We build loading cells for small turning shops and sell them through dealers. We need a six-axis collaborative robot arm, supplied with its table plate and an air gripper for round parts.

1. Volume is 4,000 a year. It is a middle-priced product: cost matters, but not at the expense of accuracy.
2. Payload is 10 kg including the gripper, in any pose, with its centre of gravity up to 50 mm beyond the tool face. Reach is 1,300 mm from the shoulder axis to the last wrist axis.
3. Repeatability is ±0.1 mm.
4. Base and shoulder turn at 120°/s, the other joints at 180°/s. All turn at least 320° either way, but the elbow needs only 150°.
5. It works beside people. It stops on a contact of 150 N, holds its pose when power fails, and can be freed by hand without power.
6. Our cabinet gives 48 V, 14 A continuous and 25 A for one second, with an RS-485 bus. Average use is 350 W. The cable leaves sideways.
7. Protection is IP54, in oil mist at 5 to 45 °C.
8. Arm, plate and gripper weigh at most 36 kg together, for two people to lift.
9. The plate covers at most 260 by 280 mm and fits M8 threads at 200 by 100 mm. The arm also fits our stands: four M8 on a 170 mm circle, with two opposite 8 mm dowels midway between bolts.
10. The tool face is ISO 9409-1-50-4-M6, with an eight-pin M8 socket giving 24 V, 0.6 A.
11. The gripper takes turned parts of 22 mm diameter, give or take 1.5 mm, up to 0.3 kg, on 6 bar air.
12. A fitter can change any joint on site with hand tools.

The maker should have general machining, sheet metal, welding, moulding, casting, forging, coating, electronics and harness suppliers, and buy motion components from the trade.

---

**What the stretched arm asks of each joint**

The worst pose is the arm held level with the tool turned outward. The links are 612 and 572.3 mm. The load then hangs √(115.7² + 166²) = 202 mm beyond the first wrist axis, so 1,386 mm from the shoulder.

- Shoulder: 10 × 9.81 × 1.386 = 136 N m from the load, plus about 125 N m from the arm itself (an estimate until parts are weighed). That makes 261 N m.
- Elbow: 76 N m plus about 43, so 119 N m.
- First wrist joint: 20 N m plus about 5, so 25 N m.

**Three joint sizes of one layout**

One joint size throughout would save tooling. But three large gears and motors in the wrist add 3 × (3.96 − 0.73) = 9.7 kg at 1.18 m or more. That is another 112 N m, and the shoulder would need 373. Six different joints would waste the volume. I use three sizes: large for base and shoulder, medium for the elbow, small for the wrist. The T-shaped housings number 8,000, 4,000 and 12,000 a year.

The wrist axes are offset, not crossing in one point. A crossing wrist needs special housings or drives in the forearm. The offset one repeats the small joint three times, and 612 + 572.3 + 115.7 gives the 1,300 mm.

**A gear without play, and a motor to match**

A planetary reducer with 3 arc minutes of play would leave 1.1 mm at 1.3 m. A strain wave gear has practically none, and its hollow middle takes the wires. All joints have a ratio of 101. At 75% efficiency:

| Joint | Motor | Continuous output | Gear's average limit | Needed |
|---|---|---|---|---|
| Large | 3.7 N m | 280 N m | 281 N m | 261 N m |
| Medium | 1.65 N m | 125 N m | 140 N m | 119 N m |
| Small | 0.42 N m | 32 N m | 51 N m | 25 N m |

The gear's crossed roller bearing carries the next link. At the large race, 112 mm across, 261 N m is a couple of 2.3 kN. The supplier's tilting limit must confirm it.

Each joint has two encoders. A disc on the motor shaft runs the motor. A 19-bit ring on a tube that turns with the output gives the true angle: one step is 0.016 mm at 1.3 m. Contact force is estimated from motor current, which saves six torque sensors but sees gear friction too.

**A brake that should let go before the gear does**

A disc brake on the motor shaft would catch at once, but it is heavier and draws more power while released. I use a spring-driven pin that rises between the four spokes of a steel star on the motor shaft; a small solenoid holds it clear. A rigid star would pass the stop's shock into the gear, so a wave washer clamps it between two bronze plates. In the large joint it slips at 2 × 0.2 × 720 N × 0.018 m × 101 = 520 N m; the gear's supplier has yet to confirm a momentary limit above that. At a friction of only 0.12 it still holds 310, against 261 needed. With the lid off, the solenoid's sunk button frees the joint.

**Housings, tubes and the bend between them**

At these volumes the housings are die-cast in A380, with drafted cores and machined bores. Metal walls also carry the motors' heat out of a sealed joint. The lids are moulded PC-ABS.

The links are 6061-T6 tube with turned, bonded ends. Stiffness sizes them. The upper tube, 108 by 3 mm and 391 mm long, lets the load sag 0.47 mm by its own bending; the forearm's 86 by 2.5 mm tube would give 1.1 mm there. At the upper tube's thinnest section, 330 N m makes 14 MPa, or about 43 at the edge of the pin's hole, against a fatigue strength near 97. A 3 mm pin at each end keeps the joint axes parallel while the glue sets.

The bend after the elbow is gravity die-cast on a sand core, because it is wider inside than at its mouths.

**Seams that a fitter can open**

Screws driven from inside a joint would mean stripping it. Here ten hexagon screws stand in one part. Their heads pass through keyholes in the next, which is twisted 11° and tightened from outside with a flat spanner. One screw stands 5° out of step, so a seam closes one way only. A rubber band covers the gap. At moving seams a split PTFE ring runs beneath it.

In the large housings' side ports, six of the ten threads lie deeper and take M6 screws 35 or 50 mm long. Solid ribs up to the face would cast porous.

**Wires inside, air outside**

Slip rings would wear and cost space. Power and bus wires run through the hollow shafts, with one loop round the axis at each joint. A full turn spreads over 410 mm at the shoulder (880° a metre) and 278 mm in the wrist (1,300° a metre). Down to the elbow, two AWG18 wires a pole share the cabinet's 14 A. Fuses of 5 and 3 A protect the thinner wires beyond.

Two 4 mm air hoses beside the 3.6 mm wire bundle would need over 8 mm, and the wrist's bush has a 7 mm bore. The hoses therefore run outside, under three straps, with loops at elbow and wrist.

**Table plate and gripper**

The milled plate is 230 by 250 by 15 mm. The foot has one round dowel hole and one radial slot, so it slips over both dowels even if their spacing is a few tenths of a millimetre off.

The gripper is a bought three-jaw unit on a turned column and adapter. Its hollowed fingers take 19.6 to 25.6 mm.

**Assembly and service**

Each joint is built aside. Rear bearing, stator, shaft and gear go in from the output side; brake, board and encoders from the lid side. The arm then grows from the foot outward, each harness being laid while its way is open at both ends. To change a joint, the fitter takes off its lid, unplugs and unties the wires, rolls back the bands, slips off the PTFE ring, backs out the M3 locking screws and opens its two seams.

**Check against the brief**

1. Price: not costed; it needs suppliers' quotes at 4,000 a year.
2. Payload: to be tested. By calculation the shoulder needs 261 of 280 N m and the elbow 119 of 125. The margins are thin and rest on 75% efficiency and estimated masses, and the output bearings' tilting limits are still to be confirmed. The disc brakes of point 5 are not in these sums: each kilogram at the first wrist joint takes 9.81 × 0.572 = 5.6 of the elbow's spare 6 N m, so that brake must weigh well under one. Reach: met, 1,300 mm.
3. Repeatability: to be tested.
4. Speed: met joint by joint, at motor speeds of 2,020 and 3,030 rpm. Lifting the stretched load at full speed takes 261 × 2.09 / 0.75 = 730 W, or 15 A before the motor's own losses, so it draws on the one-second allowance. With the elbow lifting at full speed too it would take about 1,230 W, or 26 A, so the controller slows them to stay under 25 A, and under 14 A after one second. Travel: missed as delivered. Joints and wires allow 360°, and 168° at the elbow. But on a table the shoulder must stop before the arm meets the top, and the air line's first stretch does not follow full turns of base and shoulder. The air line needs longer loops that follow 320° at every joint but the elbow and bend no tighter than 12 mm; a run through all turns must show that they catch on nothing. Will the buyer accept less shoulder travel above a table?
5. Contact stop: to be tested, hardest near the base axis where the lever is short. Holding: missed. When the brake catches the base in a fast move, the upper arm's elbow seam can slip and drop the forearm; the sum is below. Otherwise the brakes catch the arm, but each joint can first turn up to 90° / 101 = 0.9°. At shoulder, elbow and wrist together that lets the stretched load sink about 37 mm. That can crush a hand, so these three joints need disc brakes after all, with a hand release; their size, weight and power must be worked out. Freeing by hand: to be tested. The button is reached after removing a lid, but the gear must then be turned backward by pushing the arm.
6. Supply, bus and cable exit: met, with two 7 A wires a pole for the 14 A, an RS-485 pair and a cord grip in the foot's side. The arm also counts on a braking resistor and a stop circuit in the cabinet: does it have them? Average 350 W: to be tested.
7. IP54, oil mist and temperature: to be tested. Cutting oils can stress-crack PC-ABS, so the lids must be proved in them or moulded in PBT.
8. Mass: to be weighed. It is 32 kg before the disc brakes, which have 4 kg left.
9. Plate, table and stands: met. The plate is 230 by 250 mm of 260 by 280, with M8 screws at 200 by 100; the foot has four holes for M8 on 170 mm, and its dowel hole and slot midway.
10. Tool face: missed by a hair. The four M6 on 50 mm are right, but the spigot is drawn at 62.95 mm, where 63 h8 starts at 62.954, so it must be turned larger. Socket: met, eight pins with 24 V, 0.6 A.
11. Gripper: met. Its 19.6 to 25.6 mm cover the 20.5 to 23.5 asked. Three jaws at 70 N hold 31 N at a friction of 0.15, against a weight of 3 N.
12. Joint change: to be tested by a fitter. At base and shoulder the plugs are fitted after the wires have passed the hollow shaft, so the contacts must come out of them first.

Two more weak spots remain. At the ends of travel the hoses bend to 7 or 8 mm where 12 is usual, so programs must stay short of them until the longer loops of point 4 are in. And the M4 seam at the upper arm's elbow end resists twist by friction with 10 × 3,500 N × 0.15 × 0.048 m = 252 N m, while the base can give 330, and its brake about 520 as it catches. The controller therefore slows hard base moves, so that they twist the seam by no more than 200 N m. At a friction of 0.12 it holds 10 × 3,500 N × 0.12 × 0.048 m = 202 N m, but it must still be tested. Common A2-70 stainless screws bear only about 3,000 N, which makes 173 N m, so it needs class 80 screws and a lower twist limit that leaves room for scatter. By the same sum it slips when the brake catches, and 11° of slip can drop the forearm: it needs cross pins that carry 520 N m. Only two of the port's twelve bosses are free of seam screws. Two pins there, 43 mm from the axis, would each bear 520 / (2 × 0.043) = 6.0 kN, so the pins and the bosses round them have to be worked out together.

The model below doesn't have the disc brakes, the longer air line, the cross pins, the class 80 screws and the larger spigot yet. Release waits for them, for a power cut that tries the brakes and the pinned seam, and for the buyer's answers on the shoulder's travel and on the cabinet's braking resistor and stop circuit.

design.py (build123d, millimetres) builds the pieces and their assembly, and ends with product, the parts list, where each made piece names the folder of its shop programs. Its other words: bodies: what moves as one, the first standing still; joins: how the copies of a body hold; joints: a tree, each at 0 in the pose drawn; stops: copies that meet at the end of a range; couples: gears, screws, belts and cables; followers: pushed along until they touch; springs: their two ends; order: each copy with the way it comes from, and how far; show: about six seconds of the product at work; stands: false if it is held, hung or bolted down; mounted: what a wall, door or bench holds; yearly: how many are made in a year; spec: the ratings, loads, sizes and flows of such a product; drives: what moves each axis; tools: tool points with their payload; harnesses: wires and cables with their ends, holds and runs, cut to length. Part 1 of 3:

FILE: design.py
"""Six-axis collaborative arm, 10 kg at 1,300 mm, on its adapter plate, with a three-jaw air gripper."""

from collections import defaultdict
from math import acos, cos, degrees, prod, radians, sin, sqrt, tan

from build123d import *


# ---------------------------------------------------------------- axes and pose
UPPER_ARM, FOREARM = 612, 572.3  # axis 2 to axis 3, axis 3 to axis 4
WRIST_OFFSET = 163.9  # axis 5 beside axis 1
TOOL_FACE = 116  # from axis 5
ELBOW_FOLD = 168  # every module turns 360 each way, but a degree further on wrist 1 strikes the shoulder
BASE_TURN, LEAN, ELBOW_BEND, WRIST_BEND, WRIST_TURN, TOOL_TURN = 2, 33.2, 99.3, 41.5, 0, 170

# ---------------------------------------------------------------- threads, screws and fits
PITCH = {2: 0.4, 3: 0.5, 4: 0.7, 5: 0.8, 6: 1, 8: 1.25}
TAP_DRILL = {2: 1.6, 3: 2.5, 4: 3.3, 5: 4.2, 6: 5, 8: 6.8}
CLEAR = {2: 2.4, 3: 3.4, 4: 4.5, 5: 5.5, 6: 6.6, 8: 9}
CAP_HEAD = {2: (3.8, 1.5), 3: (5.5, 2.5), 4: (7, 3), 5: (8.5, 4), 6: (10, 5), 8: (13, 6)}  # ISO 4762: head, key
SET_KEY = {2: 0.9, 3: 1.5}  # ISO 4026
COUNTERBORE = {3: 6.5, 4: 8, 5: 10, 6: 11, 8: 14}
HEX_HEAD = {3: (5.5, 2, 7, 0.5), 4: (7, 2.8, 9, 0.8), 6: (10, 4, 12, 1.6)}  # flats, height, washer, its thickness
SLIP, BOND = 0.025, 0.04  # play on the radius: slip fits, glued seats
PRESS, BEARING_FIT = 0.04, 0.015  # interference on the diameter: wave generator; bearings (m5, against a shoulder)
RETAINED = 0.015  # play on the radius of a bearing that is set in retaining compound
LEAD_IN = 0.5
DRAFT = tan(radians(1))  # of die-cast cores
STOCK = 0.4  # on die-cast faces that are machined

# ---------------------------------------------------------------- what all joint modules share
SLANT = 18  # of the rim under the lid
LID_WALL, LID_DRAFT, LID_CROWN = 2.2, tan(radians(2.5)), 10  # crown: in barrel radii
LID_LIP, LID_LIP_H, WELL_R, WELL_FLOOR = 1.2, 2.6, 3.6, 2
LID_SCREW, LID_WASHER = 8, 0.5
LID_RIB_SPREAD, LID_RIB_W = 7, 1.4  # the small lid has a pair of fine ribs under each screw
GASKET_T, GASKET_GAP, GASKET_W = 1.5, 1, 3.2
BAND_T, BAND_SUNK, BAND_STRETCH, BAND_LIP = 1.2, 0.8, 0.75, 1.2  # the band lies between a bright lip and a shoulder
SLIDE_RING_T, SLIDE_RING_SLIT, SCARF = 1, 0.4, 8  # so flat a cut lets the ring grow 2.9 mm, the large one's growth in 58 K
SEAM_ANGLES = [30, 60, 95, 120, 150, -30, -60, -90, -120, -150]  # one is out of step, so that a seam shuts one way only
KEYHOLE_TURN, PILOT = 11, 5
ALIGN_Z, NOTCH_W, NOTCH_DEPTH = -3, 3.2, 2  # alignment screw, and its notch in the pilot
SPOT_D, SPOT_SUNK = 4, 0.3  # a spot face starts its drill square in a housing's crotch
SLEEVE_WALL, REAR_WALL, WEB_T, RIB_T, RIB_H, POST_R = 3, 3.5, 4.5, 1.6, 4, 3
PORT_WALL, BOSS_WALL = 3, 2  # beside a seam's thread stands half its diameter, and this wall at least
PAD_R, PAD_H = 2.7, 0.6  # faced pads on the board's posts
TIE_POST, TIE_POST_H = (3, 12), 12  # a blade between the brake star and the wires, which are tied to it
TIE_Z, TIE_NOTCH, TIE_WAIST = 7, 4, 5  # the tie lies in two notches under the post's head
GEAR_SCREWS = 12
RATIO, EFFICIENCY = 101, 0.75  # 200 and 202 teeth, the ring is the output
FLEX_WALL, AIR_GAP, COIL_RIM, ROTOR_OVER, SLOTS, POLES = 0.5, 0.6, 2, 2, 18, 20
CORD, CORD_ROOM = 1.5, 1.2  # O-rings
SHIELD_T, SHIELD_RIM, SHIELD_SUNK, SEAL_W, SEAL_LIP = 1.3, 2, 1, 4, 0.2  # grease shield and its shaft seal
GATE_FLAT = 0.8  # on the shield's rim: room for what is left of the gate
WAVE_GAP, WAVE_T, WAVE_SQUEEZE, WAVE_LEFT = 0.8, 0.4, 0.45, 0.4  # wave springs
SPACER_H, BRAKE_PLATE_T, BRAKE_WAVES, NEST_GAP = 2.2, 1, 3, 0.02
STAR_T, STAR_PLAY, SPOKES, SPOKE_TIP = 2, 0.1, 4, 3.5
PIN_D, PIN_COLLAR, PIN_COLLAR_T, PIN_SHANK, PIN_STROKE, PIN_FILLET = 5, 10, 2.5, 20, 3, 0.5
PIN_NECK_D, PIN_NECK, PIN_VENT, GUIDE_R = 2, 4, 0.5, 4
SPRING_D, SPRING_WIRE, SPRING_COILS, SPRING_FITTED, SPRING_FREE = 4.5, 0.35, 11, 7, 13.5  # 0.7 N engaged, 1.3 N released
SOLENOID, SOLENOID_SCREWS, SOLENOID_LEAD, CORE_R, CORE_Z, CORE_L, BUTTON_R = (11, 13, 20), 8.8, 13, 2.5, 4, 8.5, 1.5
BRACKET, FORK, READER_SCREWS, READER_EAR, DISC_HEIGHT = (6, 18, 10), (6.3, 12, 8), 12, 2, 7
ENCODER_H, ENCODER_RIM, ENCODER_DROP = 7, 10, 1.6  # the output encoder's case, from the wire plate to its underside and its top
TETHER_T, TETHER_GAP, LEAF_W, LEAF_END, TETHER_NUT = 0.2, 0.8, 2.4, 4, 4.4  # its spring tether
HUB_WALL, HUB_SCREW, HUB_SCREW_Z = 3.5, 4, 2  # the encoders' hubs, and their set screws above the hubs' feet
TUBE_STEP, TUBE_LIP, TUBE_BELL, TUBE_FLAT, TUBE_FLAT_W = 0.5, 3, 3, 0.4, 4  # of the wire tube
BOARD_T, BOARD_NOTCH, STANDOFF, STUD = 1.6, 48, 20, 6
PEG_D, PEG_SPACING, PEG_Y = 3, 16, -2.3  # of the large motor's socket, Molex Mega-Fit
WIRE_PLATE_T, EAR_R, EAR_W, BUSH_SLIT = 1.5, 4, 9, 0.2
TIE_HOLE, TIE_HOLES_APART = 3, 7  # in the wire plate, where the wires' loop ends


def spaced(count, start=0):
    return [start + k * 360 / count for k in range(count)]


class Seam:
    """A screwed connection. Ten hexagon screws stand in a port below z = 0. Their heads pass through keyholes
    in the next part's rim, and lie in the gap behind it, under a rubber band."""

    def __init__(s, name, **sizes):
        s.name = name
        vars(s).update(sizes)
        s.band_r = s.r - BAND_SUNK
        s.land_r = s.band_r - SLIDE_RING_T  # of a housing, where the slide ring runs
        s.keyhole_d = HEX_HEAD[s.m][2] + 0.5
        s.pilot_r = s.hub_r = s.ring_r - s.keyhole_d / 2 - 0.25
        s.seam_thread = s.seam_screw - s.rim + 1


LARGE_SEAM = Seam("Large", r=75, port_r=73.5, band=15,
                  m=6, seam_screw=18, ring_r=66, rim=5, gap=12, align_screw=14)
MEDIUM_SEAM = Seam("Medium", r=58.5, port_r=57.5, band=12.5,
                   m=4, seam_screw=12, ring_r=51, rim=4, gap=9, align_screw=12)
ARM_SEAM = Seam("Arm", r=55.5, port_r=54.5, band=12.5,
                m=4, seam_screw=12, ring_r=48, rim=4, gap=9, align_screw=12)
SMALL_SEAM = Seam("Small", r=44, port_r=43, band=10,
                  m=3, seam_screw=10, ring_r=37.5, rim=3, gap=7, align_screw=10)


class Size:
    """One size of joint module. Its z runs from the output seam to the lid, and its x to the side port."""

    long_screws = {}  # in the port's flanks, where the bosses lie deeper: their angles, by their length

    def __init__(s, output, branch, **sizes):
        vars(s).update(vars(output), branch=branch, **sizes)
        s.rated = round(min(s.motor_torque * RATIO * EFFICIENCY, s.average))  # without end: what the motor gives and the gear bears
        s.cross_z = s.spline_z + s.spline_t  # crossed roller bearing
        s.seat_z = s.cross_z + s.cross_t + s.brim_t  # the gear's seat in the housing
        s.gear_angles, s.out_angles = spaced(GEAR_SCREWS, s.gear_start), spaced(s.out_count, 180 / s.out_count)
        s.cam_r, s.race_r, s.shim_r = s.shaft_r + 1.5, s.shaft_r + 1.6, round(2.8 * s.shaft_r) / 2
        s.floor_z = s.seat_z + s.floor
        s.stack_top = s.stack_z + s.stack
        s.room_z = s.stack_top + s.coil + 2  # underside of the rear wall, and the height of the motor's leads
        s.rear_z = s.room_z + REAR_WALL
        s.front_z = s.spline_z - CORD_ROOM - s.bearing_w  # front bearing: it floats on a wave washer
        s.bearing_z = s.room_z + 1.3 + s.snap[0]  # rear bearing: it locates the shaft both ways
        s.bearing_top = s.bearing_z + s.bearing_w
        s.boss_z = s.bearing_top + 1.5
        s.lip_r = s.cam_r + 1  # where the shaft seal runs
        s.seal_z = s.cross_z + 1.5 + SHIELD_T
        s.land_end = s.seal_z + SEAL_W + 1
        s.star_z = s.bearing_top + SPACER_H + BRAKE_PLATE_T
        s.clutch_z = s.star_z + STAR_T + BRAKE_PLATE_T
        s.shim_z = s.clutch_z + s.clutch[0] * s.clutch[1] + WAVE_LEFT
        s.clip_z = s.shim_z + s.shim_t
        s.pin_r = s.motor_r + 5.5
        s.star_r = s.pin_r - PIN_NECK_D / 2 - 0.4
        s.collar_z = s.star_z - PIN_STROKE - 0.25  # the brake pin's collar, pushed clear of the star
        s.guide_z = s.collar_z - 0.5
        s.spring_z = s.collar_z - PIN_SHANK - SPRING_FITTED
        s.board_z = s.star_z + 7.5
        s.board_top = s.board_z + BOARD_T
        s.board_r, s.board_flat = s.r - s.wall - 1.3, s.pin_r - 0.2
        s.tie_x = s.board_flat + 1 + TIE_POST[0]  # the tie post's outer face
        s.disc_z, s.disc_r = s.board_top + DISC_HEIGHT, s.shaft_r + 9
        s.disc_foot, s.shaft_end = s.disc_z - 4, s.disc_z - 0.5
        s.keyway_r = s.shaft_r - s.keyway[1]
        s.bracket_r = s.disc_r + 6.5
        s.plate_z = s.board_top + STANDOFF
        s.hub_foot, s.tube_end = s.plate_z - ENCODER_H - 4, s.plate_z - 3  # the output encoder's hub
        s.encoder_r, s.encoder_top = s.tube_r + ENCODER_RIM, s.plate_z - ENCODER_DROP
        s.leaf_r, s.leaf_reach = s.encoder_r + TETHER_GAP, s.encoder_r - LEAF_END  # the tether's leaves: from the axis, and half their length
        s.leaf_z = s.encoder_top - LEAF_W
        s.well_z = s.plate_z + WIRE_PLATE_T + s.lid_post


# side: height of the port's axis; port: its face from the joint's axis
# snap: thickness, width and groove depth of the rear bearing's snap ring; keyway: width and depth; window: for the motor's leads
# bay: half the width of the wire plate's bays; loop: radius of the wires' loop over that plate, and the angle of its tie;
# loop_h: its rise; tails: the ways from that tie to the power and the bus plug, with their heights over the plate
# clutch: turns, thickness and width of the nested wave washer that presses two keyed bronze plates on the brake star.
LARGE = Size(
    LARGE_SEAM, LARGE_SEAM, side=94, port=82, blend=6.5, slant_z=148, top_z=185, corner=10, tilt=6,
    post_r=65, posts=(30, 150, 210, 330), lid_post=20,
    wall=3.5, floor=7, window=10, window_angle=11, tie_y=-11.5, long_screws={35: (60, 120, -60, -120), 50: (95, -90)},
    bay=27, loop=(30, 270), loop_h=13, tails=([(22, -27, 10)], [(16, -36, 8)]),
    frame=32, gear_r=71, spline_r=55, pitch_r=41, spline_z=11, spline_t=14, cross_t=24.4, brim_t=3.6,
    gear_m=5, gear_ring=66, gear_start=15, gear_screw=35, out_ring=50, out_count=12, out_seat=3,
    motor_r=42.5, stator_r=31.5, rotor_r=25.5, stack_z=60.5, stack=38, coil=5.5, seal_bore=87, seal_r=21,
    shaft_r=15, shaft_bore=24, bearing_r=21, bearing_w=7, clip_t=1.5, groove_r=14.3, tube_r=11, tube_bore=19,
    snap=(1.5, 2.3, 0.6), keyway=(4, 1.3), spoke=8, board_bore=21, tube_press=0.06,
    clutch=(4, 0.55, 5.5), clutch_force=720, clutch_travel=1.6, shim_t=1, bearing_waves=5, bush=(16, 12),
    average=281, peak=330, speed=120, motor_torque=3.7, gear_grams=2940, motor_grams=1020, bearing_grams=25,
    pin_angle=270, key_angle=150, hub_angle=230, reader_angle=180, lead_angle=90, brake_lead=-90, fuse=None, passes_amps=14,
    capacitors=((41, 29), (27, 33), (9, 49), (41, -31), (27, -32), (12, -34)),
    plugs={"J1": (40.5, -18, 270), "J2": (40.5, -5.5, 270), "J3": (22, -44, 0), "J4": (22, 44, 0), "J5": (36.5, 8.5, 0),
           "J6": (-24, -48, 0), "J7": (-50, 12, 90), "J8": (-6, 45, 0)})
MEDIUM = Size(
    MEDIUM_SEAM, ARM_SEAM, side=68, port=64, blend=5, slant_z=110, top_z=142, corner=9, tilt=5,
    post_r=49.5, posts=(45, 135, 225, 315), lid_post=10,
    wall=3, floor=6.5, window=9, window_angle=17, tie_y=-7.5,
    bay=20, loop=(28, 90), loop_h=9, tails=([(24, 22, 6), (34, 8, 8)], [(12, 34, 7), (15, 44, 6)]),
    frame=25, gear_r=55, spline_r=42.5, pitch_r=32, spline_z=9, spline_t=10, cross_t=20.7, brim_t=3.3,
    gear_m=4, gear_ring=51, gear_start=0, gear_screw=30, out_ring=38.5, out_count=12, out_seat=1,
    motor_r=38, stator_r=28, rotor_r=22.5, stack_z=50, stack=20, coil=5, seal_bore=66, seal_r=18.5,
    shaft_r=12.5, shaft_bore=20, bearing_r=18.5, bearing_w=7, clip_t=1.2, groove_r=11.95, tube_r=9, tube_bore=15,
    snap=(1.5, 2.3, 0.6), keyway=(4, 1.1), spoke=8, board_bore=14.5, tube_press=0.05,
    clutch=(3, 0.45, 4.5), clutch_force=360, clutch_travel=1.4, shim_t=1, bearing_waves=4, bush=(14, 10),
    average=140, peak=150, speed=180, motor_torque=1.65, gear_grams=1310, motor_grams=500, bearing_grams=22,
    pin_angle=203, key_angle=135, hub_angle=245, reader_angle=180, lead_angle=90, brake_lead=-90, fuse=5, passes_amps=5,
    capacitors=((21, 30), (2, 45), (21, -28), (0, -45)),
    plugs={"J1": (36, -16, 270), "J2": (36, -1, 90), "J3": (16, -45, 0), "J4": (16, 45, 0), "J5": (36, 14, 90),
           "J6": (-45, 0, 90), "J7": (-44, 16, 90), "J8": (-12, 45, 0)})
SMALL = Size(
    SMALL_SEAM, SMALL_SEAM, side=65.7, port=50, blend=5.5, slant_z=96, top_z=122, corner=8, tilt=5,
    post_r=35.5, posts=(60, 180, 300), lid_post=10,
    wall=3, floor=6, window=7, window_angle=18, tie_y=-5,
    bay=14, loop=(25, 180), loop_h=8, tails=([(-17, 21, 4), (0, 28, 4), (18, 21, 5), (26, 8, 7)], [(-17, 24, 4)]),
    frame=17, gear_r=40, spline_r=30, pitch_r=21.5, spline_z=7, spline_t=6.5, cross_t=17, brim_t=3,
    gear_m=3, gear_ring=37, gear_start=15, gear_screw=25, out_ring=27, out_count=8, out_seat=0,
    motor_r=25, stator_r=17.5, rotor_r=13, stack_z=39, stack=14, coil=4, seal_bore=45, seal_r=14,
    shaft_r=8.5, shaft_bore=13, bearing_r=13, bearing_w=5, clip_t=1, groove_r=8.1, tube_r=6, tube_bore=9,
    snap=(1.2, 1.75, 0.4), keyway=(3, 0.9), spoke=6, board_bore=10.5, tube_press=0.04,
    clutch=(3, 0.3, 3), clutch_force=170, clutch_travel=1.1, shim_t=0.5, bearing_waves=3, bush=(10, 7),
    average=51, peak=54, speed=180, motor_torque=0.42, gear_grams=570, motor_grams=160, bearing_grams=8,
    pin_angle=240, key_angle=180, hub_angle=205, reader_angle=120, lead_angle=215, brake_lead=90, fuse=3, passes_amps=3,
    capacitors=((-16.5, 29), (14, -21)),
    plugs={"J1": (25, -13, 180), "J2": (24.5, -2.5, 90), "J3": (4, -32, 0), "J4": (4, 32, 0), "J5": (24, 10, 90),
           "J6": (-4, -33.5, 0), "J7": (-31, 13, 90), "J8": (-31, -13, 90)})

# ---------------------------------------------------------------- plate and foot
PLATE_W, PLATE_L, PLATE_T, PLATE_CORNER, PLATE_EDGE = 230, 250, 15, 3, 0.5
PLATE_HOLES = [(x, y) for x in (-100, 100) for y in (-100, 0, 100)]
PLATE_SCREWS = [(x, y) for x in (-100, 100) for y in (-50, 50)]
PLATE_SINK = 8.5
FOOT_R, FOOT_H, FOOT_SKIRT, FOOT_BORE = 95, 85, 19, 73
FOOT_RING, FOOT_HOLE, FOOT_SEAT = 85, 8.5, 16  # four M8 on a 170 circle
POCKET_Z, POCKET_R, POCKET_FLARE = 24, 8, 35
DOWEL_D, DOWEL_DEPTH, DOWEL_SUNK, DOWEL_ANGLES = 8, 8.5, 12, (90, 270)
DOWEL_HOLE, DOWEL_SLOT = 8.03, 10  # the foot slips over one dowel with a hole, and over the other with a radial slot
CABLE_D, CABLE_Z, GRIP_M, GRIP_PITCH, GRIP_LENGTH = 12, 14, 20, 1.5, 20
EARTH_R, EARTH_ANGLE, EARTH_POCKET, EARTH_Z, EARTH_THREAD, LUG_T = 83, 24, 12, 9, 11, 0.8  # earth screw under the foot

# ---------------------------------------------------------------- arms
ARM_OFFSET = LARGE.port + LARGE.side
FOREARM_OFFSET = WRIST_OFFSET - SMALL.side - SMALL.port
BEND_R = ARM_OFFSET - MEDIUM.side - FOREARM_OFFSET  # the passive elbow
BEND_WALL, BEND_STOCK = 4, 1.2
UPPER_TUBE, FORE_TUBE = (54, 3), (43, 2.5)  # radius
SPIGOT, SPIGOT_WALL, TUBE_SEAT = 35, 3.5, 0.3  # bonded into a seat that is bored in the tube
CLOCK_PIN_D, CLOCK_PIN_L, CLOCK_PIN_Z = 3, 6, 7  # a pin through tube and spigot keeps the arm's axes parallel while the glue sets
# tube ends: size of the seam, tube, and from the seam's face: end of the collar, end of the flare, start of the tube; the pin's angle
SHOULDER_END = (LARGE_SEAM, UPPER_TUBE, 21, 36, 42, 0)
ELBOW_END = (ARM_SEAM, UPPER_TUBE, 22, 28, 33, 0)
BEND_END = (ARM_SEAM, FORE_TUBE, 15, 29, 36, 90)
WRIST_END = (SMALL_SEAM, FORE_TUBE, 13, 17, 23, 180)
UPPER_TUBE_LENGTH = UPPER_ARM - LARGE.port - MEDIUM.port - SHOULDER_END[4] - ELBOW_END[4]
FORE_TUBE_LENGTH = FOREARM - BEND_R - SMALL.port - BEND_END[4] - WRIST_END[4]
STRAP_W, STRAP_T, AIR_LINE_D = 13, 1.5, 8.5
STRAP_PLACES = ((509, -37), (106, 182), (494, 168))  # along the arm, and where the air line lies
STRAP_SLANTS = (-28, -20, 55)  # the air line crosses under a strap aslant, toward its next loop

# ---------------------------------------------------------------- tool flange: ISO 9409-1-50-4-M6
FLANGE_R, FLANGE_L, FLANGE_ROOM = 44.5, TOOL_FACE - SMALL.side, 37
ISO_SPIGOT, ISO_SPIGOT_H, ISO_RECESS, ISO_RING, ISO_DOWEL, ISO_THREAD = 63, 6.5, 31.5, 25, 6, 9.5
SPIGOT_COVE = 2.5
SOCKET_Z, SOCKET_SEAT = -13, 43.5  # M8 socket, eight pins
TOOL_BOARD_R, TOOL_POST_R, TOOL_STANDOFF = 30, 20, 8
CLIP_BORE, CLIP_T, CLIP_W, CLIP_REACH = 3, 0.6, 6, 6  # P-clip under one of the board's screws
TOOL_PLUGS = {"J1": (-9, 19, 0), "J3": (-9, -19, 0), "J9": (12, 0, 90)}
TOOL_NETS = ("AI2", "AI3", "DI1", "DI0", "+24V", "DO1", "DO0", "GND")  # the socket's pins, "J9" on the board

# ---------------------------------------------------------------- gripper; z runs on from the tool face
ADAPTER_R, ADAPTER_RIM, ADAPTER_H, ADAPTER_SEAT = 35, 9, 15, 4
ADAPTER_SLOT = (8, 6.03, 6)  # the spigot centres the adapter, so its dowel lies in a radial slot: length, width, depth
COLUMN_R, COLUMN_BELLY, COLUMN_END, COLUMN_SEAT = 22, 25.5, 70, 26
REGISTER_R, REGISTER_H, COLUMN_DOWEL_R = 10, 3, 15
AIR_Z, AIR_R, AIR_SEAT, AIR_D, AIR_ANGLES = 32, 14, 22, 3, (0, 30)
FITTING_H, FITTING_LEAN, FITTING_L = 4, 45, 8
COLUMN_TURN = 180  # the air inlet, from the tool socket
SPARE_HOLES, SPARE_D, SPARE_DEPTH = ((47, 23), (42, 47), (27, 47), (120, 23), (120, 47)), 2.5, 3  # in the column's side: angle and height
GRIPPER_R, GRIPPER_H, GRIPPER_RING, GRIPPER_SEAT = 22.5, 31, 17, 24
JAW_ANGLES, GRIPPER_SCREW_ANGLES, SWITCH_GROOVES = spaced(3, 35), spaced(3, 95), (42, 282)
JAW_W, JAW_IN, JAW_OUT, JAW_SUNK, JAW_PROUD, JAW_STROKE = 8, 5, 22, 6, 6, 3
FINGER_SLOT, FINGER_SUNK = JAW_W + 0.1, 2
FINGER_Z = COLUMN_END + GRIPPER_H + JAW_PROUD - FINGER_SUNK
FINGER_R, FINGER_NOSE, FINGER_H, FINGER_GAP, FINGER_SCREW_R, FINGER_SEAT = GRIPPER_R, 16, 28, 4, 17, 8
FINGER_APEX = FINGER_GAP / 2 / sin(radians(60))
WORK_D, WORK_OUT = 22, 19  # the turned part between the fingers, and how far it stands out
WORK_SUNK, JAW_SPARE = 15, 1.2  # the jaws have this much stroke left on the part, and take 19.6 to 25.6
JAW_OPEN = JAW_STROKE - JAW_SPARE
GRIP_R = WORK_D / 2 + JAW_OPEN  # the fingers' hollows make one bore when they are open

UP = (Align.CENTER, Align.CENTER, Align.MIN)
DOWN = (Align.CENTER, Align.CENTER, Align.MAX)
FLIP = Rot(180, 0, 0)


# ================================================================ sketches and cutters that pieces share
def polar(r, angle, z=0):
    return (r * cos(radians(angle)), r * sin(radians(angle)), z)


def around(r, angles, z=0):
    """Places on a circle, each with its x pointing outward."""
    return [Rot(0, 0, a) * Pos(r, 0, z) for a in angles]


def half_section(*corners):
    """The half section of a round piece. A corner is (r, z), (r, z, chamfer) or (r, z, 0, radius)."""
    with BuildSketch(Plane.XZ) as sketch:
        Polygon(*[c[:2] for c in corners], align=None)
        for r, z, *edge in corners:
            if edge and edge[0]:
                chamfer(sketch.vertices().sort_by_distance((r, z))[0], edge[0])
            elif edge:
                fillet(sketch.vertices().sort_by_distance((r, z))[0], edge[1])
    return sketch.sketch


def ring_section(inner, outer, low, high):
    return half_section((inner, low), (outer, low), (outer, high), (inner, high))


def tapped(m, depth):
    """A blind tapped hole from z = 0 down; the drill goes two pitches further."""
    with BuildPart() as hole:
        Cylinder(m / 2, depth, align=DOWN)
        Cylinder(TAP_DRILL[m] / 2, depth + 2 * PITCH[m], align=DOWN)
    return hole.part


def sunk(m, reach=60, d=None):
    """The hole for a cap screw whose head bears on z = 0."""
    with BuildPart() as hole:
        Cylinder(COUNTERBORE[m] / 2, reach, align=UP)
        Cylinder((d or CLEAR[m]) / 2, reach, align=DOWN)
    return hole.part


def screw_angles(s, long_screws):
    """The angles of a seam's screws, by their length."""
    taken = [a for angles in long_screws.values() for a in angles]
    return {s.seam_screw: [a for a in SEAM_ANGLES if a not in taken], **long_screws}


def thread_mouths(s, long_screws):
    """Where a seam's threads begin, by their screws' length."""
    return {length: around(s.ring_r, sorted(angles), s.seam_screw - length) for length, angles in screw_angles(s, long_screws).items()}


def seam_holes(s, long_screws={}):
    """The tapped side of a seam, whose face is z = 0: pilot bore, screw ring and alignment thread."""
    with BuildPart() as holes:
        revolve(half_section((0, 0), (0, -PILOT - 0.5), (s.pilot_r, -PILOT - 0.5), (s.pilot_r, -LEAD_IN),
                             (s.pilot_r + LEAD_IN, 0)), Axis.Z)
        for mouths in thread_mouths(s, long_screws).values():
            with Locations(*mouths):
                add(tapped(s.m, s.seam_thread))
        with Locations(Pos(s.pilot_r - 1, 0, ALIGN_Z) * Rot(0, 90, 0)):
            Cylinder(1.5, 20, align=UP)
    return holes.part


def keyholes(s):
    """The keyed side of a seam: ten keyholes through the rim, and the pilot's notch."""
    with BuildPart() as holes:
        with BuildSketch():
            for a in SEAM_ANGLES:
                SlotArc(Edge.make_circle(s.ring_r, start_angle=a, end_angle=a + KEYHOLE_TURN), CLEAR[s.m])
            with Locations(*around(s.ring_r, [a + KEYHOLE_TURN for a in SEAM_ANGLES])):
                Circle(s.keyhole_d / 2)
        extrude(amount=s.rim)
        with BuildSketch(Plane.XY.offset(-PILOT)):
            with Locations((s.pilot_r - NOTCH_DEPTH + 4, 0)):
                SlotOverall(8, NOTCH_W)
        extrude(amount=PILOT - 1)
    return holes.part


def port_rib(s, m, depth):
    boss = m / 2 + max(m / 2, BOSS_WALL)
    with BuildPart() as rib:
        for z in (1, -depth):
            with BuildSketch(Plane.XY.offset(z)):
                with Locations((s.pilot_r - STOCK + boss + 5, 0)):
                    SlotCenterToCenter(10, 2 * boss - z * DRAFT * 1.2)
        loft(ruled=True)
    return rib.part


def sunk_port_rib(s, sunk_by, depth):
    """A long rib, which would cast porous if it were solid: its boss lies at the far end, and two cheeks lead the screw there"""
    with BuildPart() as rib:
        for z in (1, -depth):
            with BuildSketch(Plane.XY.offset(z)):
                with Locations((s.pilot_r - 1.5 * STOCK + z * DRAFT * 0.6, 0)):
                    RectangleRounded(20, 2 * s.m + 0.4 - z * DRAFT * 1.2, 1, align=(Align.MIN, Align.CENTER))
        loft(ruled=True)
        for z in (1, -sunk_by):
            with BuildSketch(Plane.XY.offset(z)):
                with Locations((s.ring_r - 5, 0)):
                    SlotCenterToCenter(10, CLEAR[s.m] + 0.2 + (z + sunk_by) * DRAFT * 1.2)
        loft(ruled=True, mode=Mode.SUBTRACT)
    return rib.part


def port_core(s, wall, depth, long_screws):
    """The die's core for a port whose face is z = 0. It leaves twelve bosses along the wall."""
    bore = s.port_r - wall
    ribs = [(sunk_port_rib(s, length - s.seam_screw, depth) if length in long_screws else port_rib(s, s.m, depth), angles)
            for length, angles in screw_angles(s, long_screws).items()]
    with BuildPart() as core:
        revolve(half_section((0, -depth), (bore - depth * DRAFT, -depth), (bore, 1), (0, 1)), Axis.Z)
        for rib, angles in (*ribs, (port_rib(s, min(s.m, 4), depth), (0, 180))):
            with Locations(*around(0, angles)):
                add(rib, mode=Mode.SUBTRACT)
    return core.part


def port_place(s):
    return Plane((s.port, 0, s.side), x_dir=(0, 0, 1), z_dir=(1, 0, 0)).location


def rim_plane(s, above=0):
    return Plane(Pos(0, 0, s.slant_z) * Rot(0, -SLANT, 0) * Pos(0, 0, above))


# ================================================================ housings and lids
def blend_line(s, t, x=None):
    """A line round the port's neck: on the barrel at t = 0, on the port at t = 1. The blend is tight in the
    crotch and fades out over the flanks."""
    points, least = [], 0.7 * (s.r - s.branch.port_r)
    for a in spaced(48, 90):
        width = s.blend - (s.blend - least) * cos(radians(a)) ** 4
        y, z, _ = polar(s.branch.port_r + width * (1 - t) ** 2, a)
        points.append((x or sqrt((s.r + width * t**2) ** 2 - y**2), y, s.side + z))
    return Wire([Edge.make_spline(points, periodic=True, parameters=list(range(49)))])


def housing_skin(s, stock=0):
    """The T-shaped outside: a barrel that flows into the side port, cut off at a slant for the lid."""
    barrel = Solid.make_cylinder(s.r, 4 * s.r, Plane((0, 0, s.side - 2 * s.r), x_dir=(-1, 0, 0), z_dir=(0, 0, 1)))
    blend = Shell.make_loft([blend_line(s, k / 4) for k in range(5)]).face()
    mouth = blend_line(s, 1, s.port + stock)
    neck = Shell.make_loft([blend_line(s, 1), mouth], ruled=True).face()
    wall = barrel.faces().filter_by(GeomType.CYLINDER)[0].make_holes([blend_line(s, 0)])
    with BuildPart() as skin:
        add(Solid(Shell([wall, blend, neck, Face(mouth), *barrel.faces().filter_by(GeomType.PLANE)])).fix())
        split(bisect_by=rim_plane(s, stock / 10), keep=Keep.BOTTOM)
        split(bisect_by=Plane.XY.offset(s.gap - stock), keep=Keep.TOP)
    return skin.part


def wall_r(s, z):
    """The inside of the barrel's wall, which has draft toward the lid."""
    return s.r - s.wall - (s.slant_z - z) * DRAFT


def lead_window(s):
    """Through the rear wall and open to the side: the motor's leads go through it ahead of the stator"""
    inner, outer = s.stator_r + 0.9, s.motor_r + SLEEVE_WALL + 2
    with BuildPart() as window:
        for z in (s.stack_top + 1, s.rear_z + 1):
            grown = 4 * (z - s.room_z) * DRAFT
            with BuildSketch(Plane.XY.offset(z)):
                with Locations(*around((inner + outer) / 2, [s.window_angle])):
                    RectangleRounded(outer - inner + grown, s.window + grown, 1)
        loft(ruled=True)
    return window.part


def tie_post(s):
    """It rises past the brake star and the board's flat; a web ties it to the motor's sleeve"""
    (thick, wide), top = TIE_POST, s.board_z + TIE_POST_H
    middle, root = s.tie_x - thick / 2, s.motor_r - 3
    with BuildPart() as post:
        for z in (s.seat_z, top):
            grown = (top - z) * DRAFT * 1.2
            with BuildSketch(Plane.XY.offset(z)):
                with Locations((middle, s.tie_y)):
                    RectangleRounded(thick + grown, wide + grown, 1)
        loft(ruled=True)
        for z in (s.seat_z, s.room_z):
            with BuildSketch(Plane.XY.offset(z)):
                with Locations(((root + middle) / 2, s.tie_y)):
                    Rectangle(middle - root, thick + (s.room_z - z) * DRAFT * 1.2)
        loft(ruled=True)
    return post.part


def tie_notch_ends(s):
    """The middles of the notches' round ends, on the post's outer face."""
    return [(s.tie_x, s.tie_y + side * (TIE_WAIST + TIE_NOTCH) / 2, s.board_z + TIE_Z) for side in (-1, 1)]


def tie_notches(s):
    """They are milled through the port"""
    with BuildPart() as notches:
        with BuildSketch(Plane.YZ.offset(s.tie_x + 0.5)):
            for (_, y, z), side in zip(tie_notch_ends(s), (-1, 1)):
                with Locations((y + side * TIE_NOTCH / 2, z)):
                    SlotCenterToCenter(TIE_NOTCH, TIE_NOTCH)
        extrude(amount=-TIE_POST[0] - 1)
    return notches.part


def lid_side_core(s, stock=0):
    """The room under the lid and round the motor's sleeve, less posts, webs and ribs"""
    top, web_z, sleeve, boss = s.top_z, s.seat_z + WEB_T, s.motor_r + SLEEVE_WALL, s.bearing_r + 3
    step, waist = s.gear_ring - s.gear_m, s.stack_z + s.stack / 2
    with BuildPart() as web:
        with BuildSketch(Plane.YZ.offset(s.motor_r)):
            with Locations((0, s.seat_z)):
                Trapezoid(2.5 + 2 * DRAFT * (s.room_z - s.seat_z), s.room_z - s.seat_z, 89, align=(Align.CENTER, Align.MIN))
        extrude(amount=s.r - s.motor_r)
    with BuildPart() as post:
        for z in (s.seat_z, s.board_z - PAD_H):
            with BuildSketch(Plane.XY.offset(z)):
                with Locations((s.post_r + 5, 0)):
                    SlotCenterToCenter(10, 2 * POST_R + (s.board_z - z) * DRAFT * 1.2)
        loft(ruled=True)
        with Locations((s.post_r, 0, s.board_z - PAD_H)):
            Cone(PAD_R, PAD_R - (PAD_H + stock) * 3 * DRAFT, PAD_H + stock, align=UP)
    with BuildPart() as rib:
        for z in (s.seat_z, s.rear_z):
            with BuildSketch(Plane.XY.offset(z)):
                with Locations((wall_r(s, z), 0)):
                    Rectangle(2 * RIB_H, RIB_T + (s.rear_z - z) * DRAFT * 2)
        loft(ruled=True)
    with BuildPart() as core:
        revolve(half_section((0, s.boss_z), (boss, s.boss_z), (boss + 0.5, s.rear_z, 0, 1), (sleeve - 0.5, s.rear_z, 0, 1.5),
                             (sleeve, waist), (sleeve + (waist - web_z) * DRAFT, web_z, 0, 1.5), (step - 2, web_z), (step, s.floor_z),
                             (wall_r(s, s.floor_z), s.floor_z, 0, 0.8), (wall_r(s, top), top), (0, top)), Axis.Z)
        for z in (0.4, -1.6):  # the rim's inner edge is broken
            r = s.r - s.wall + 0.6 + z
            with BuildSketch(Pos(0, 0, z) * rim_plane(s).location):
                Ellipse(r / cos(radians(SLANT)), r)
        loft(ruled=True)
        with Locations(*around(0, s.posts)):
            add(web.part, mode=Mode.SUBTRACT)
            add(post.part, mode=Mode.SUBTRACT)
        ribs = [a for a in spaced(GEAR_SCREWS, s.gear_start + 15) if 85 < a < 275 and a not in s.posts and abs(a - s.pin_angle) > 10]
        with Locations(*around(0, ribs)):
            add(rib.part, mode=Mode.SUBTRACT)
        with Locations(polar(s.pin_r, s.pin_angle, s.seat_z)):  # guide of the brake pin
            Cone(GUIDE_R + (s.guide_z - s.seat_z) * DRAFT, GUIDE_R, s.guide_z - s.seat_z, align=UP, mode=Mode.SUBTRACT)
        add(tie_post(s), mode=Mode.SUBTRACT)
        add(lead_window(s))
    return core.part


def port_side_core(s):
    """The room in the port: it ends on the gear's barrel, and opens into the room round the motor"""
    lip = s.floor_z + 1.2
    with BuildPart() as core:
        add(port_place(s) * port_core(s.branch, PORT_WALL, s.port - 0.1 * s.r, s.long_screws))
        revolve(half_section((0, 0), (s.r - 0.5, 0), (s.r - 0.5, s.seat_z + 1), (wall_r(s, lip) + 1.2, lip), (wall_r(s, lip), lip),
                             (wall_r(s, s.top_z), s.top_z), (0, s.top_z)).rotate(Axis.Z, 180), Axis.Z, mode=Mode.SUBTRACT)
    return core.part


def housing_steps(s):
    """The bores from the output side, as (radius, end): gear, grease shield, stator, windings, rear bearing, its shoulder."""
    return [(s.gear_r + SLIP, s.seat_z), (s.motor_r + SHIELD_RIM, s.seat_z + SHIELD_SUNK), (s.motor_r + BOND, s.stack_top),
            (s.motor_r - 1, s.room_z), (s.bearing_r + RETAINED, s.bearing_top), (s.bearing_r - 2, s.boss_z)]


def snap_groove(s):
    """The groove under the rear bearing: radius, start and end."""
    return s.bearing_r + s.snap[2], s.bearing_z - s.snap[0], s.bearing_z


def gear_side_core(s):
    """The cored bores, with stock and draft"""
    corners, z = [(0, s.gap - 1)], s.gap - 1
    for r, end in housing_steps(s):
        end -= STOCK if end < s.boss_z else 0
        corners += [(r - STOCK, z), (r - STOCK - max((end - z) * DRAFT, 0.2), end)]
        z = end
    with BuildPart() as core:
        revolve(half_section(*corners, (0, z)), Axis.Z)
        add(lead_window(s), mode=Mode.SUBTRACT)
    return core.part


def housing_bore_section(s):
    corners, z = [(0, s.gap)], s.gap
    for r, end in housing_steps(s):
        corners += [(r + 0.3, z), (r, z + 0.3), (r, end)]
        z = end
    return half_section(*corners, (0, z))


def spot_face(s):
    return (s.port + ALIGN_Z, 0, s.side + s.branch.port_r - SPOT_SUNK)


def make_housing(s):
    with BuildPart() as housing:
        add(housing_skin(s))
        add(lid_side_core(s), mode=Mode.SUBTRACT)
        add(port_side_core(s), mode=Mode.SUBTRACT)
        revolve(housing_bore_section(s), Axis.Z, mode=Mode.SUBTRACT)
        revolve(ring_section(s.bearing_r - 1, *snap_groove(s)), Axis.Z, mode=Mode.SUBTRACT)
        revolve(ring_section(s.land_r, s.r + 10, 0, s.band), Axis.Z, mode=Mode.SUBTRACT)  # the slide ring's land
        add(port_place(s) * seam_holes(s.branch, s.long_screws), mode=Mode.SUBTRACT)
        with Locations(spot_face(s)):
            Cylinder(SPOT_D / 2, s.blend, align=UP, mode=Mode.SUBTRACT)
        with Locations(*around(s.gear_ring, spaced(GEAR_SCREWS, s.gear_start), s.seat_z)):
            Cylinder(s.gear_m / 2, s.floor + 0.5, align=UP, mode=Mode.SUBTRACT)
        with Locations(*around(s.post_r, s.posts, s.board_z)):
            add(tapped(3, STUD), mode=Mode.SUBTRACT)
        with Locations(polar(s.pin_r, s.pin_angle, s.spring_z)):
            Cylinder(PIN_D / 2, s.guide_z - s.spring_z, align=UP, mode=Mode.SUBTRACT)
        with Locations(polar(s.pin_r, s.pin_angle, s.guide_z)):  # the pin's vent opens into this countersink
            Cone(PIN_D / 2, PIN_D / 2 + LEAD_IN, LEAD_IN, align=DOWN, mode=Mode.SUBTRACT)
        add(tie_notches(s), mode=Mode.SUBTRACT)
    return housing.part


def lid_dome(s, inset):
    """A drafted skirt under a crowned top that rises toward the port."""
    low, crown, top = s.slant_z - s.r * tan(radians(SLANT)), LID_CROWN * s.r, s.top_z - inset
    foot = s.r - 0.4 - inset
    edge = foot - (top - low) * LID_DRAFT
    shoulder = (edge, top - crown + sqrt(crown**2 - edge**2))
    with BuildPart() as dome:
        with BuildSketch(Plane.XZ) as section:
            with BuildLine():
                Polyline((0, top), (0, low), (foot, low), shoulder)
                RadiusArc(shoulder, (0, top), -crown)
            make_face()
            fillet(section.vertices().sort_by_distance(shoulder)[0], s.corner - inset)
        revolve(axis=Axis.Z)
    return dome.part.transform_geometry(Matrix([[1, 0, 0, 0], [0, 1, 0, 0], [tan(radians(s.tilt)), 0, 1, 0]]))


def lid_rib(s, angle):
    """A fine rib on the skirt: it rises from the lip, and fades out under the rounded edge."""
    x = polar(s.r, angle)[0]
    low, high = s.slant_z + x * tan(radians(SLANT)) + 2, s.top_z + x * tan(radians(s.tilt)) - s.corner - 2
    with BuildPart() as rib:
        for z, r, width in ((low, s.r + 0.2, LID_RIB_W), (high, s.r - 2, LID_RIB_W / 2)):
            with BuildSketch(Plane.XY.offset(z)):
                with Locations(Rot(0, 0, angle) * Pos(r, 0)):
                    Rectangle(1.8, width, align=(Align.MAX, Align.CENTER))
        loft(ruled=True)
    return rib.part


def lid_skin(s):
    """The lid's outside, with its lip and the screws' wells, which are open to the side."""
    with BuildPart() as lip:
        revolve(half_section((0, s.slant_z - 30), (s.r + LID_LIP + 30 * DRAFT, s.slant_z - 30),
                             (s.r + LID_LIP - 40 * DRAFT, s.slant_z + 40), (0, s.slant_z + 40)), Axis.Z)
        split(bisect_by=rim_plane(s, GASKET_GAP + LID_LIP_H), keep=Keep.BOTTOM)
    with BuildPart() as well:
        with BuildSketch(Plane.XY.offset(s.well_z + WELL_FLOOR)):
            with Locations((s.post_r + 6, 0)):
                SlotCenterToCenter(12, 2 * WELL_R)
        extrude(amount=20, taper=-2)
    with BuildPart() as skin:
        add(lid_dome(s, 0))
        with Locations(*around(0, s.posts)):
            add(well.part, mode=Mode.SUBTRACT)
        add(lip.part)
        if s is SMALL:
            add([lid_rib(s, a + side * LID_RIB_SPREAD) for a in s.posts for side in (-1, 1)])
        split(bisect_by=rim_plane(s, GASKET_GAP), keep=Keep.TOP)
    return skin.part


def lid_room(s):
    """The lid's inside, round the bosses that stand on the standoffs, with the screws' holes"""
    with BuildPart() as boss:
        for z, grown in ((s.well_z, 0), (s.well_z + 25, 0.5)):
            with BuildSketch(Plane.XY.offset(z)):
                with Locations((s.post_r + 5, 0)):
                    SlotCenterToCenter(10, 2 * (WELL_R + 1.6 + grown))
        loft(ruled=True)
    with BuildPart() as room:
        add(lid_dome(s, LID_WALL))
        with Locations(*around(0, s.posts)):
            add(boss.part, mode=Mode.SUBTRACT)
        with Locations(*around(s.post_r, s.posts, s.well_z)):
            Cylinder(CLEAR[3] / 2, WELL_FLOOR, align=UP)
    return room.part


def make_lid(s):
    with BuildPart() as lid:
        add(lid_skin(s))
        add(lid_room(s), mode=Mode.SUBTRACT)
    return lid.part


def make_lid_gasket(s):
    with BuildPart() as gasket:
        with BuildSketch():
            Ellipse(s.r / cos(radians(SLANT)), s.r)
            Ellipse((s.r - GASKET_W) / cos(radians(SLANT)), s.r - GASKET_W, mode=Mode.SUBTRACT)
        extrude(amount=GASKET_T)
    return gasket.part


def make_flat_ring(s):
    """The black rubber band over a seam; it is stretched over the lip, and snaps down behind it."""
    with BuildPart() as ring:
        revolve(ring_section(s.band_r - BAND_STRETCH, s.band_r + BAND_T, BAND_LIP, s.band - 0.3), Axis.Z)
    return ring.part


def slide_ring_section(s):
    return ring_section(s.land_r, s.band_r, s.rim, s.band - 0.1)


def scarf_place(s):
    return Pos(0, 0, (s.rim + s.band) / 2) * Rot(SCARF, 0, 0)


def make_slide_ring(s):
    """A PTFE ring over the screw heads, split by a long scarf. The flat ring turns with it, and presses it on the housing's land"""
    with BuildPart() as ring:
        revolve(slide_ring_section(s), Axis.Z)
        with Locations(scarf_place(s)):
            Box(2 * s.band_r, 2 * s.band_r, SLIDE_RING_SLIT, align=(Align.MIN, Align.CENTER, Align.CENTER), mode=Mode.SUBTRACT)
    return ring.part


# ================================================================ plate, foot, arms and tool flange
def make_adapter_plate():
    with BuildPart() as plate:
        with BuildSketch():
            RectangleRounded(PLATE_W, PLATE_L, PLATE_CORNER)
            with Locations(*PLATE_HOLES):
                Circle(CLEAR[8] / 2, mode=Mode.SUBTRACT)
            with PolarLocations(FOOT_RING, 4, 45):
                Circle(8 / 2, mode=Mode.SUBTRACT)  # M8
        extrude(amount=PLATE_T)
        with Locations(*around(FOOT_RING, DOWEL_ANGLES, PLATE_T)):  # the dowels stand on these holes' floors
            Cylinder(DOWEL_D / 2, DOWEL_SUNK, align=DOWN, mode=Mode.SUBTRACT)
        with Locations(*[(x, y, PLATE_T - PLATE_SINK) for x, y in PLATE_SCREWS]):
            add(sunk(8), mode=Mode.SUBTRACT)
        top = plate.faces().sort_by(Axis.Z)[-1]
        chamfer([edge for edge in top.edges() if edge.distance_to((0, 0, PLATE_T)) > FOOT_RING], PLATE_EDGE)  # all that the foot leaves open
    return plate.part


FOOT_SEAM = Pos(0, 0, FOOT_H) * Rot(0, 0, 90)


def foot_section():
    s = LARGE
    return half_section((FOOT_BORE, 0, 1), (FOOT_R, 0, LEAD_IN), (FOOT_R, FOOT_SKIRT, 0, 20), (s.r, FOOT_H - 4, 0, 10),
                        (s.r, FOOT_H, LEAD_IN), (s.pilot_r, FOOT_H, LEAD_IN), (s.pilot_r, FOOT_H - 17),
                        (FOOT_BORE, FOOT_H - 25, 0, 5))


def pocket_corners():
    """A bolt's pocket in the foot, about the bolt: a vee that opens outward, whose tip is rounded."""
    tip, mouth = -POCKET_R / sin(radians(POCKET_FLARE)), 20
    half = (mouth - tip) * tan(radians(POCKET_FLARE))
    return [(mouth, half), (tip, 0), (mouth, -half)]

def make_foot():
    with BuildPart() as pocket:
        with BuildSketch(Plane.XY.offset(POCKET_Z)) as vee:
            Polygon(*pocket_corners(), align=None)
            fillet(vee.vertices().sort_by(Axis.X)[0], POCKET_R)
        extrude(amount=FOOT_H)
    with BuildPart() as foot:
        revolve(foot_section(), Axis.Z)
        with PolarLocations(FOOT_RING, 4, 45):
            add(pocket.part, mode=Mode.SUBTRACT)
            add(Pos(0, 0, FOOT_SEAT) * sunk(8, 20, FOOT_HOLE), mode=Mode.SUBTRACT)
        with BuildSketch():
            hole, slot = around(FOOT_RING, DOWEL_ANGLES)
            with Locations(hole):
                Circle(DOWEL_HOLE / 2)
            with Locations(slot):
                SlotOverall(DOWEL_SLOT, DOWEL_HOLE)
        extrude(amount=DOWEL_DEPTH, mode=Mode.SUBTRACT)
        add(FOOT_SEAM * seam_holes(LARGE), mode=Mode.SUBTRACT)
        with Locations(Pos(FOOT_BORE - 5, 0, CABLE_Z) * Rot(0, 90, 0)):
            Cylinder(GRIP_M / 2, 30, align=UP, mode=Mode.SUBTRACT)
        with BuildSketch():  # room for the earth lug
            with Locations(*around(EARTH_R - 10, [EARTH_ANGLE])):
                SlotCenterToCenter(20, EARTH_POCKET)
        extrude(amount=EARTH_Z, mode=Mode.SUBTRACT)
        with Locations(polar(EARTH_R, EARTH_ANGLE, EARTH_Z)):
            add(FLIP * tapped(4, EARTH_THREAD), mode=Mode.SUBTRACT)
    return foot.part


def keyed_rim(s):
    """The corners of a seam's keyed side: pilot, face, the flat ring's lip and seat, and the back of the rim."""
    pilot = s.pilot_r - 2 * SLIP
    return [(pilot, -PILOT, LEAD_IN), (pilot, 0), (s.r, 0, 0.3), (s.r, BAND_LIP), (s.band_r, BAND_LIP), (s.band_r, s.rim), (s.hub_r, s.rim)]


def tube_end_section(end):
    """Pilot, keyed rim, groove for the screw heads, collar, flare, and the spigot that is bonded into the tube."""
    s, (r, wall), collar, flare, start, _ = end
    spigot, bore, tip = r - wall + TUBE_SEAT - 2 * BOND, s.hub_r - 4.5, start + SPIGOT
    inner = r - wall - SPIGOT_WALL
    return half_section((bore, -PILOT, 1), *keyed_rim(s), (s.hub_r, s.gap), (s.band_r, s.gap), (s.band_r, s.band),
                        (s.r, s.band), (s.r, collar, 0, 4), (r, flare, 0, 6), (r, start), (spigot, start),
                        (spigot, tip, 1), (inner, tip, 1), (inner, flare + 4), (bore, s.band + 3))


def clock_pin_place(end):
    """Where the clocking pin enters the tube; its z points inward."""
    _, (r, _), _, _, start, angle = end
    return Rot(0, 0, angle) * Pos(r, 0, start + CLOCK_PIN_Z) * Rot(0, -90, 0)


def make_tube_end(end):
    with BuildPart() as fitting:
        revolve(tube_end_section(end), Axis.Z)
        add(keyholes(end[0]), mode=Mode.SUBTRACT)
        with Locations(clock_pin_place(end)):
            Cylinder(CLOCK_PIN_D / 2, 2 * CLOCK_PIN_L, align=UP, mode=Mode.SUBTRACT)
    return fitting.part


def tube_section(tube, length):
    r, wall = tube
    bore, seat, depth = r - wall, r - wall + TUBE_SEAT, SPIGOT + 1
    return half_section((seat, 0, 0.3), (r, 0), (r, length), (seat, length, 0.3), (seat, length - depth), (bore, length - depth - 1),
                        (bore, depth + 1), (seat, depth))


def make_tube(tube, length):
    with BuildPart() as arm:
        revolve(tube_section(tube, length), Axis.Z)
        with Locations(*[Pos(tube[0], 0, z) * Rot(0, 90, 0) for z in (CLOCK_PIN_Z, length - CLOCK_PIN_Z)]):
            Cylinder(CLOCK_PIN_D / 2, 2 * CLOCK_PIN_L, mode=Mode.SUBTRACT)
    return arm.part


BEND_PORTS = (Plane((BEND_R, 0, 0), x_dir=(1, 0, 0), z_dir=(0, 0, -1)).location,  # to the elbow joint
              Plane((0, 0, BEND_R), x_dir=(0, 1, 0), z_dir=(-1, 0, 0)).location)  # to the forearm
BEND_SEAMS = (MEDIUM_SEAM, ARM_SEAM)


def bend_skin(inset=0):
    """A quarter bend that narrows from the elbow's seam to the forearm's."""
    wide, narrow = (seam.port_r - inset for seam in BEND_SEAMS)
    with BuildPart() as skin:
        for k in range(9):
            angle = 90 * k / 8
            with BuildSketch(Plane.XY.rotated((0, -angle, 0))):
                with Locations(Pos(BEND_R, 0) * Rot(0, 0, 180)):
                    Circle(wide + (narrow - wide) * angle / 90)
        loft()
    return skin.part


def bend_core():
    """The passive elbow's room: it leaves an even wall, and a ring for the screws inside each mouth"""
    with BuildPart() as core:
        add(bend_skin(BEND_WALL))
        for port, seam in zip(BEND_PORTS, BEND_SEAMS):
            bore, depth = seam.pilot_r - BEND_STOCK, seam.seam_thread + 3
            ring = half_section((bore, 1), (seam.r, 1), (seam.r, -depth - 4), (bore, -depth, 0, 3))
            revolve(port * ring, Axis(port.position, port.z_axis.direction), mode=Mode.SUBTRACT)
    return core.part


def make_passive_elbow():
    with BuildPart() as bend:
        add(bend_skin())
        add(bend_core(), mode=Mode.SUBTRACT)
        for port, seam in zip(BEND_PORTS, BEND_SEAMS):
            add(port * seam_holes(seam), mode=Mode.SUBTRACT)
    return bend.part


def tool_flange_section():
    s, face, shoulder = SMALL, -FLANGE_L, ISO_SPIGOT_H - FLANGE_L
    return half_section((0, shoulder), (ISO_RECESS / 2, shoulder), (ISO_RECESS / 2, face, LEAD_IN),
                        (ISO_SPIGOT / 2 - SLIP, face, LEAD_IN), (ISO_SPIGOT / 2 - SLIP, shoulder, 0, SPIGOT_COVE), (FLANGE_R, shoulder, 0, 5),
                        (FLANGE_R, 0, LEAD_IN), (s.pilot_r, 0, LEAD_IN), (s.pilot_r, -FLANGE_ROOM, 0, 1), (0, -FLANGE_ROOM))


def make_tool_flange():
    with BuildPart() as flange:
        revolve(tool_flange_section(), Axis.Z)
        add(seam_holes(SMALL), mode=Mode.SUBTRACT)
        with Locations(*around(ISO_RING, spaced(4, 45), -FLANGE_L)):
            add(FLIP * tapped(6, ISO_THREAD), mode=Mode.SUBTRACT)
        with Locations((ISO_RING, 0, -FLANGE_L)):
            Cylinder(ISO_DOWEL / 2, ISO_SPIGOT_H, align=UP, mode=Mode.SUBTRACT)
        with Locations(*around(TOOL_POST_R, SMALL.posts, -FLANGE_ROOM)):
            add(tapped(3, STUD + 1), mode=Mode.SUBTRACT)
        with Locations(Pos(SOCKET_SEAT, 0, SOCKET_Z) * Rot(0, 90, 0)):
            Cylinder(8 / 2, 12, align=DOWN, mode=Mode.SUBTRACT)
            Cylinder(11 / 2, 3, align=UP, mode=Mode.SUBTRACT)
    return flange.part


def make_strap(tube, slant):
    """Hook-and-loop tape round an arm's tube and the air line, which lies on +x and crosses under it at a slant."""
    r = AIR_LINE_D / 2 / cos(radians(slant)) ** 2  # of the hose's crest, cut square to the tube
    crest = tube[0] + AIR_LINE_D - r
    twist = -degrees(STRAP_W * tan(radians(slant)) / (tube[0] + AIR_LINE_D / 2))
    leaves = degrees(acos((tube[0] - r) / crest))  # where the tape leaves the tube
    near, far = polar(tube[0], leaves)[:2], (crest + r * cos(radians(leaves)), r * sin(radians(leaves)))
    with BuildSketch() as inside:
        Circle(tube[0])
        with Locations((crest, 0)):
            Circle(r)
        Polygon((near[0], -near[1]), (far[0], -far[1]), far, near, align=None)
    with BuildSketch(Pos(0, 0, -STRAP_W / 2) * Rot(0, 0, -twist / 2)) as tape:
        add(inside.sketch)
        offset(amount=STRAP_T)
        add(inside.sketch, mode=Mode.SUBTRACT)
    with BuildPart() as strap:
        add(Solid.extrude_linear_with_rotation(tape.sketch.face(), (0, 0, 0), (0, 0, STRAP_W), twist))
    return strap.part


# ================================================================ gripper
def gripper_adapter_section():
    skirt = 0.5 - ISO_SPIGOT_H
    return half_section((TAP_DRILL[8] / 2, 0), (ISO_SPIGOT / 2, 0), (ISO_SPIGOT / 2, skirt, SPIGOT_COVE - 0.5), (ADAPTER_R, skirt, LEAD_IN),
                        (ADAPTER_R, ADAPTER_RIM), (COLUMN_R + 1, ADAPTER_H), (REGISTER_R, ADAPTER_H, LEAD_IN),
                        (REGISTER_R, ADAPTER_H - REGISTER_H - 0.5), (TAP_DRILL[8] / 2, ADAPTER_H - REGISTER_H - 0.5))


def make_gripper_adapter():
    """Mates with the tool face, ISO 9409-1-50-4-M6."""
    with BuildPart() as adapter:
        revolve(gripper_adapter_section(), Axis.Z)
        Cylinder(8 / 2, ADAPTER_H, align=UP, mode=Mode.SUBTRACT)
        with Locations(*around(ISO_RING, spaced(4, 45), ADAPTER_SEAT)):
            add(sunk(6), mode=Mode.SUBTRACT)
        with BuildSketch(), Locations((ISO_RING, 0)):
            SlotOverall(*ADAPTER_SLOT[:2])
        extrude(amount=ADAPTER_SLOT[2], mode=Mode.SUBTRACT)
        with Locations((-COLUMN_DOWEL_R, 0, ADAPTER_H)):
            Cylinder(4 / 2, 6, align=DOWN, mode=Mode.SUBTRACT)
    return adapter.part


def gripper_column_section():
    nose, register = ADAPTER_H - REGISTER_H, REGISTER_R - SLIP
    return half_section((CLEAR[8] / 2, nose), (register, nose, LEAD_IN), (register, ADAPTER_H), (COLUMN_R, ADAPTER_H, LEAD_IN),
                        (COLUMN_BELLY, COLUMN_END - 11), (COLUMN_BELLY, COLUMN_END - 6.5, 0, 8), (GRIPPER_R + 0.5, COLUMN_END),
                        (REGISTER_R, COLUMN_END, LEAD_IN), (REGISTER_R, COLUMN_SEAT), (CLEAR[8] / 2, COLUMN_SEAT))


AIR_INLET = Pos(AIR_SEAT, 0, AIR_Z) * Rot(0, 90, 0)


def spare_holes():
    """Places on the column's cone, each with its z pointing inward."""
    flare = (COLUMN_BELLY - COLUMN_R) / (COLUMN_END - 11 - ADAPTER_H)
    return [Rot(0, 0, angle) * Pos(COLUMN_R + flare * (z - ADAPTER_H), 0, z) * Rot(0, -90, 0) for angle, z in SPARE_HOLES]


def make_gripper_column():
    """A smooth cone. One screw down its bore holds it on the adapter, whose four screws are tightened before it goes on."""
    with BuildPart() as column:
        revolve(gripper_column_section(), Axis.Z)
        with Locations(*spare_holes()):
            Cylinder(SPARE_D / 2, 2 * SPARE_DEPTH, mode=Mode.SUBTRACT)
        with Locations(*around(GRIPPER_RING, GRIPPER_SCREW_ANGLES, COLUMN_END)):
            add(tapped(3, 7), mode=Mode.SUBTRACT)
        with Locations(polar(COLUMN_DOWEL_R, 180 - COLUMN_TURN, ADAPTER_H)):
            Cylinder(4.1 / 2, 5, align=UP, mode=Mode.SUBTRACT)
        with Locations(*around(AIR_R, AIR_ANGLES, COLUMN_END)):  # air ways to the gripper's base, with O-ring seats
            Cylinder(AIR_D / 2, COLUMN_END - AIR_Z + 2, align=DOWN, mode=Mode.SUBTRACT)
            Cylinder(AIR_D / 2 + CORD, CORD_ROOM, align=DOWN, mode=Mode.SUBTRACT)
        with Locations(*[turn * AIR_INLET for turn in around(0, AIR_ANGLES)]):
            add(tapped(5, 6.5), mode=Mode.SUBTRACT)
            Cylinder(5, 4, align=UP, mode=Mode.SUBTRACT)
    return column.part


def jaw_section(play=0):
    """A jaw's T, across its slot."""
    with BuildSketch(Plane.YZ) as tee:
        with Locations((0, -JAW_SUNK - play)):
            Rectangle(JAW_W + 2 * play, JAW_SUNK + JAW_PROUD + play, align=(Align.CENTER, Align.MIN))
            Rectangle(JAW_W + 3 + 2 * play, 3 + 2 * play, align=(Align.CENTER, Align.MIN))
    return tee.sketch
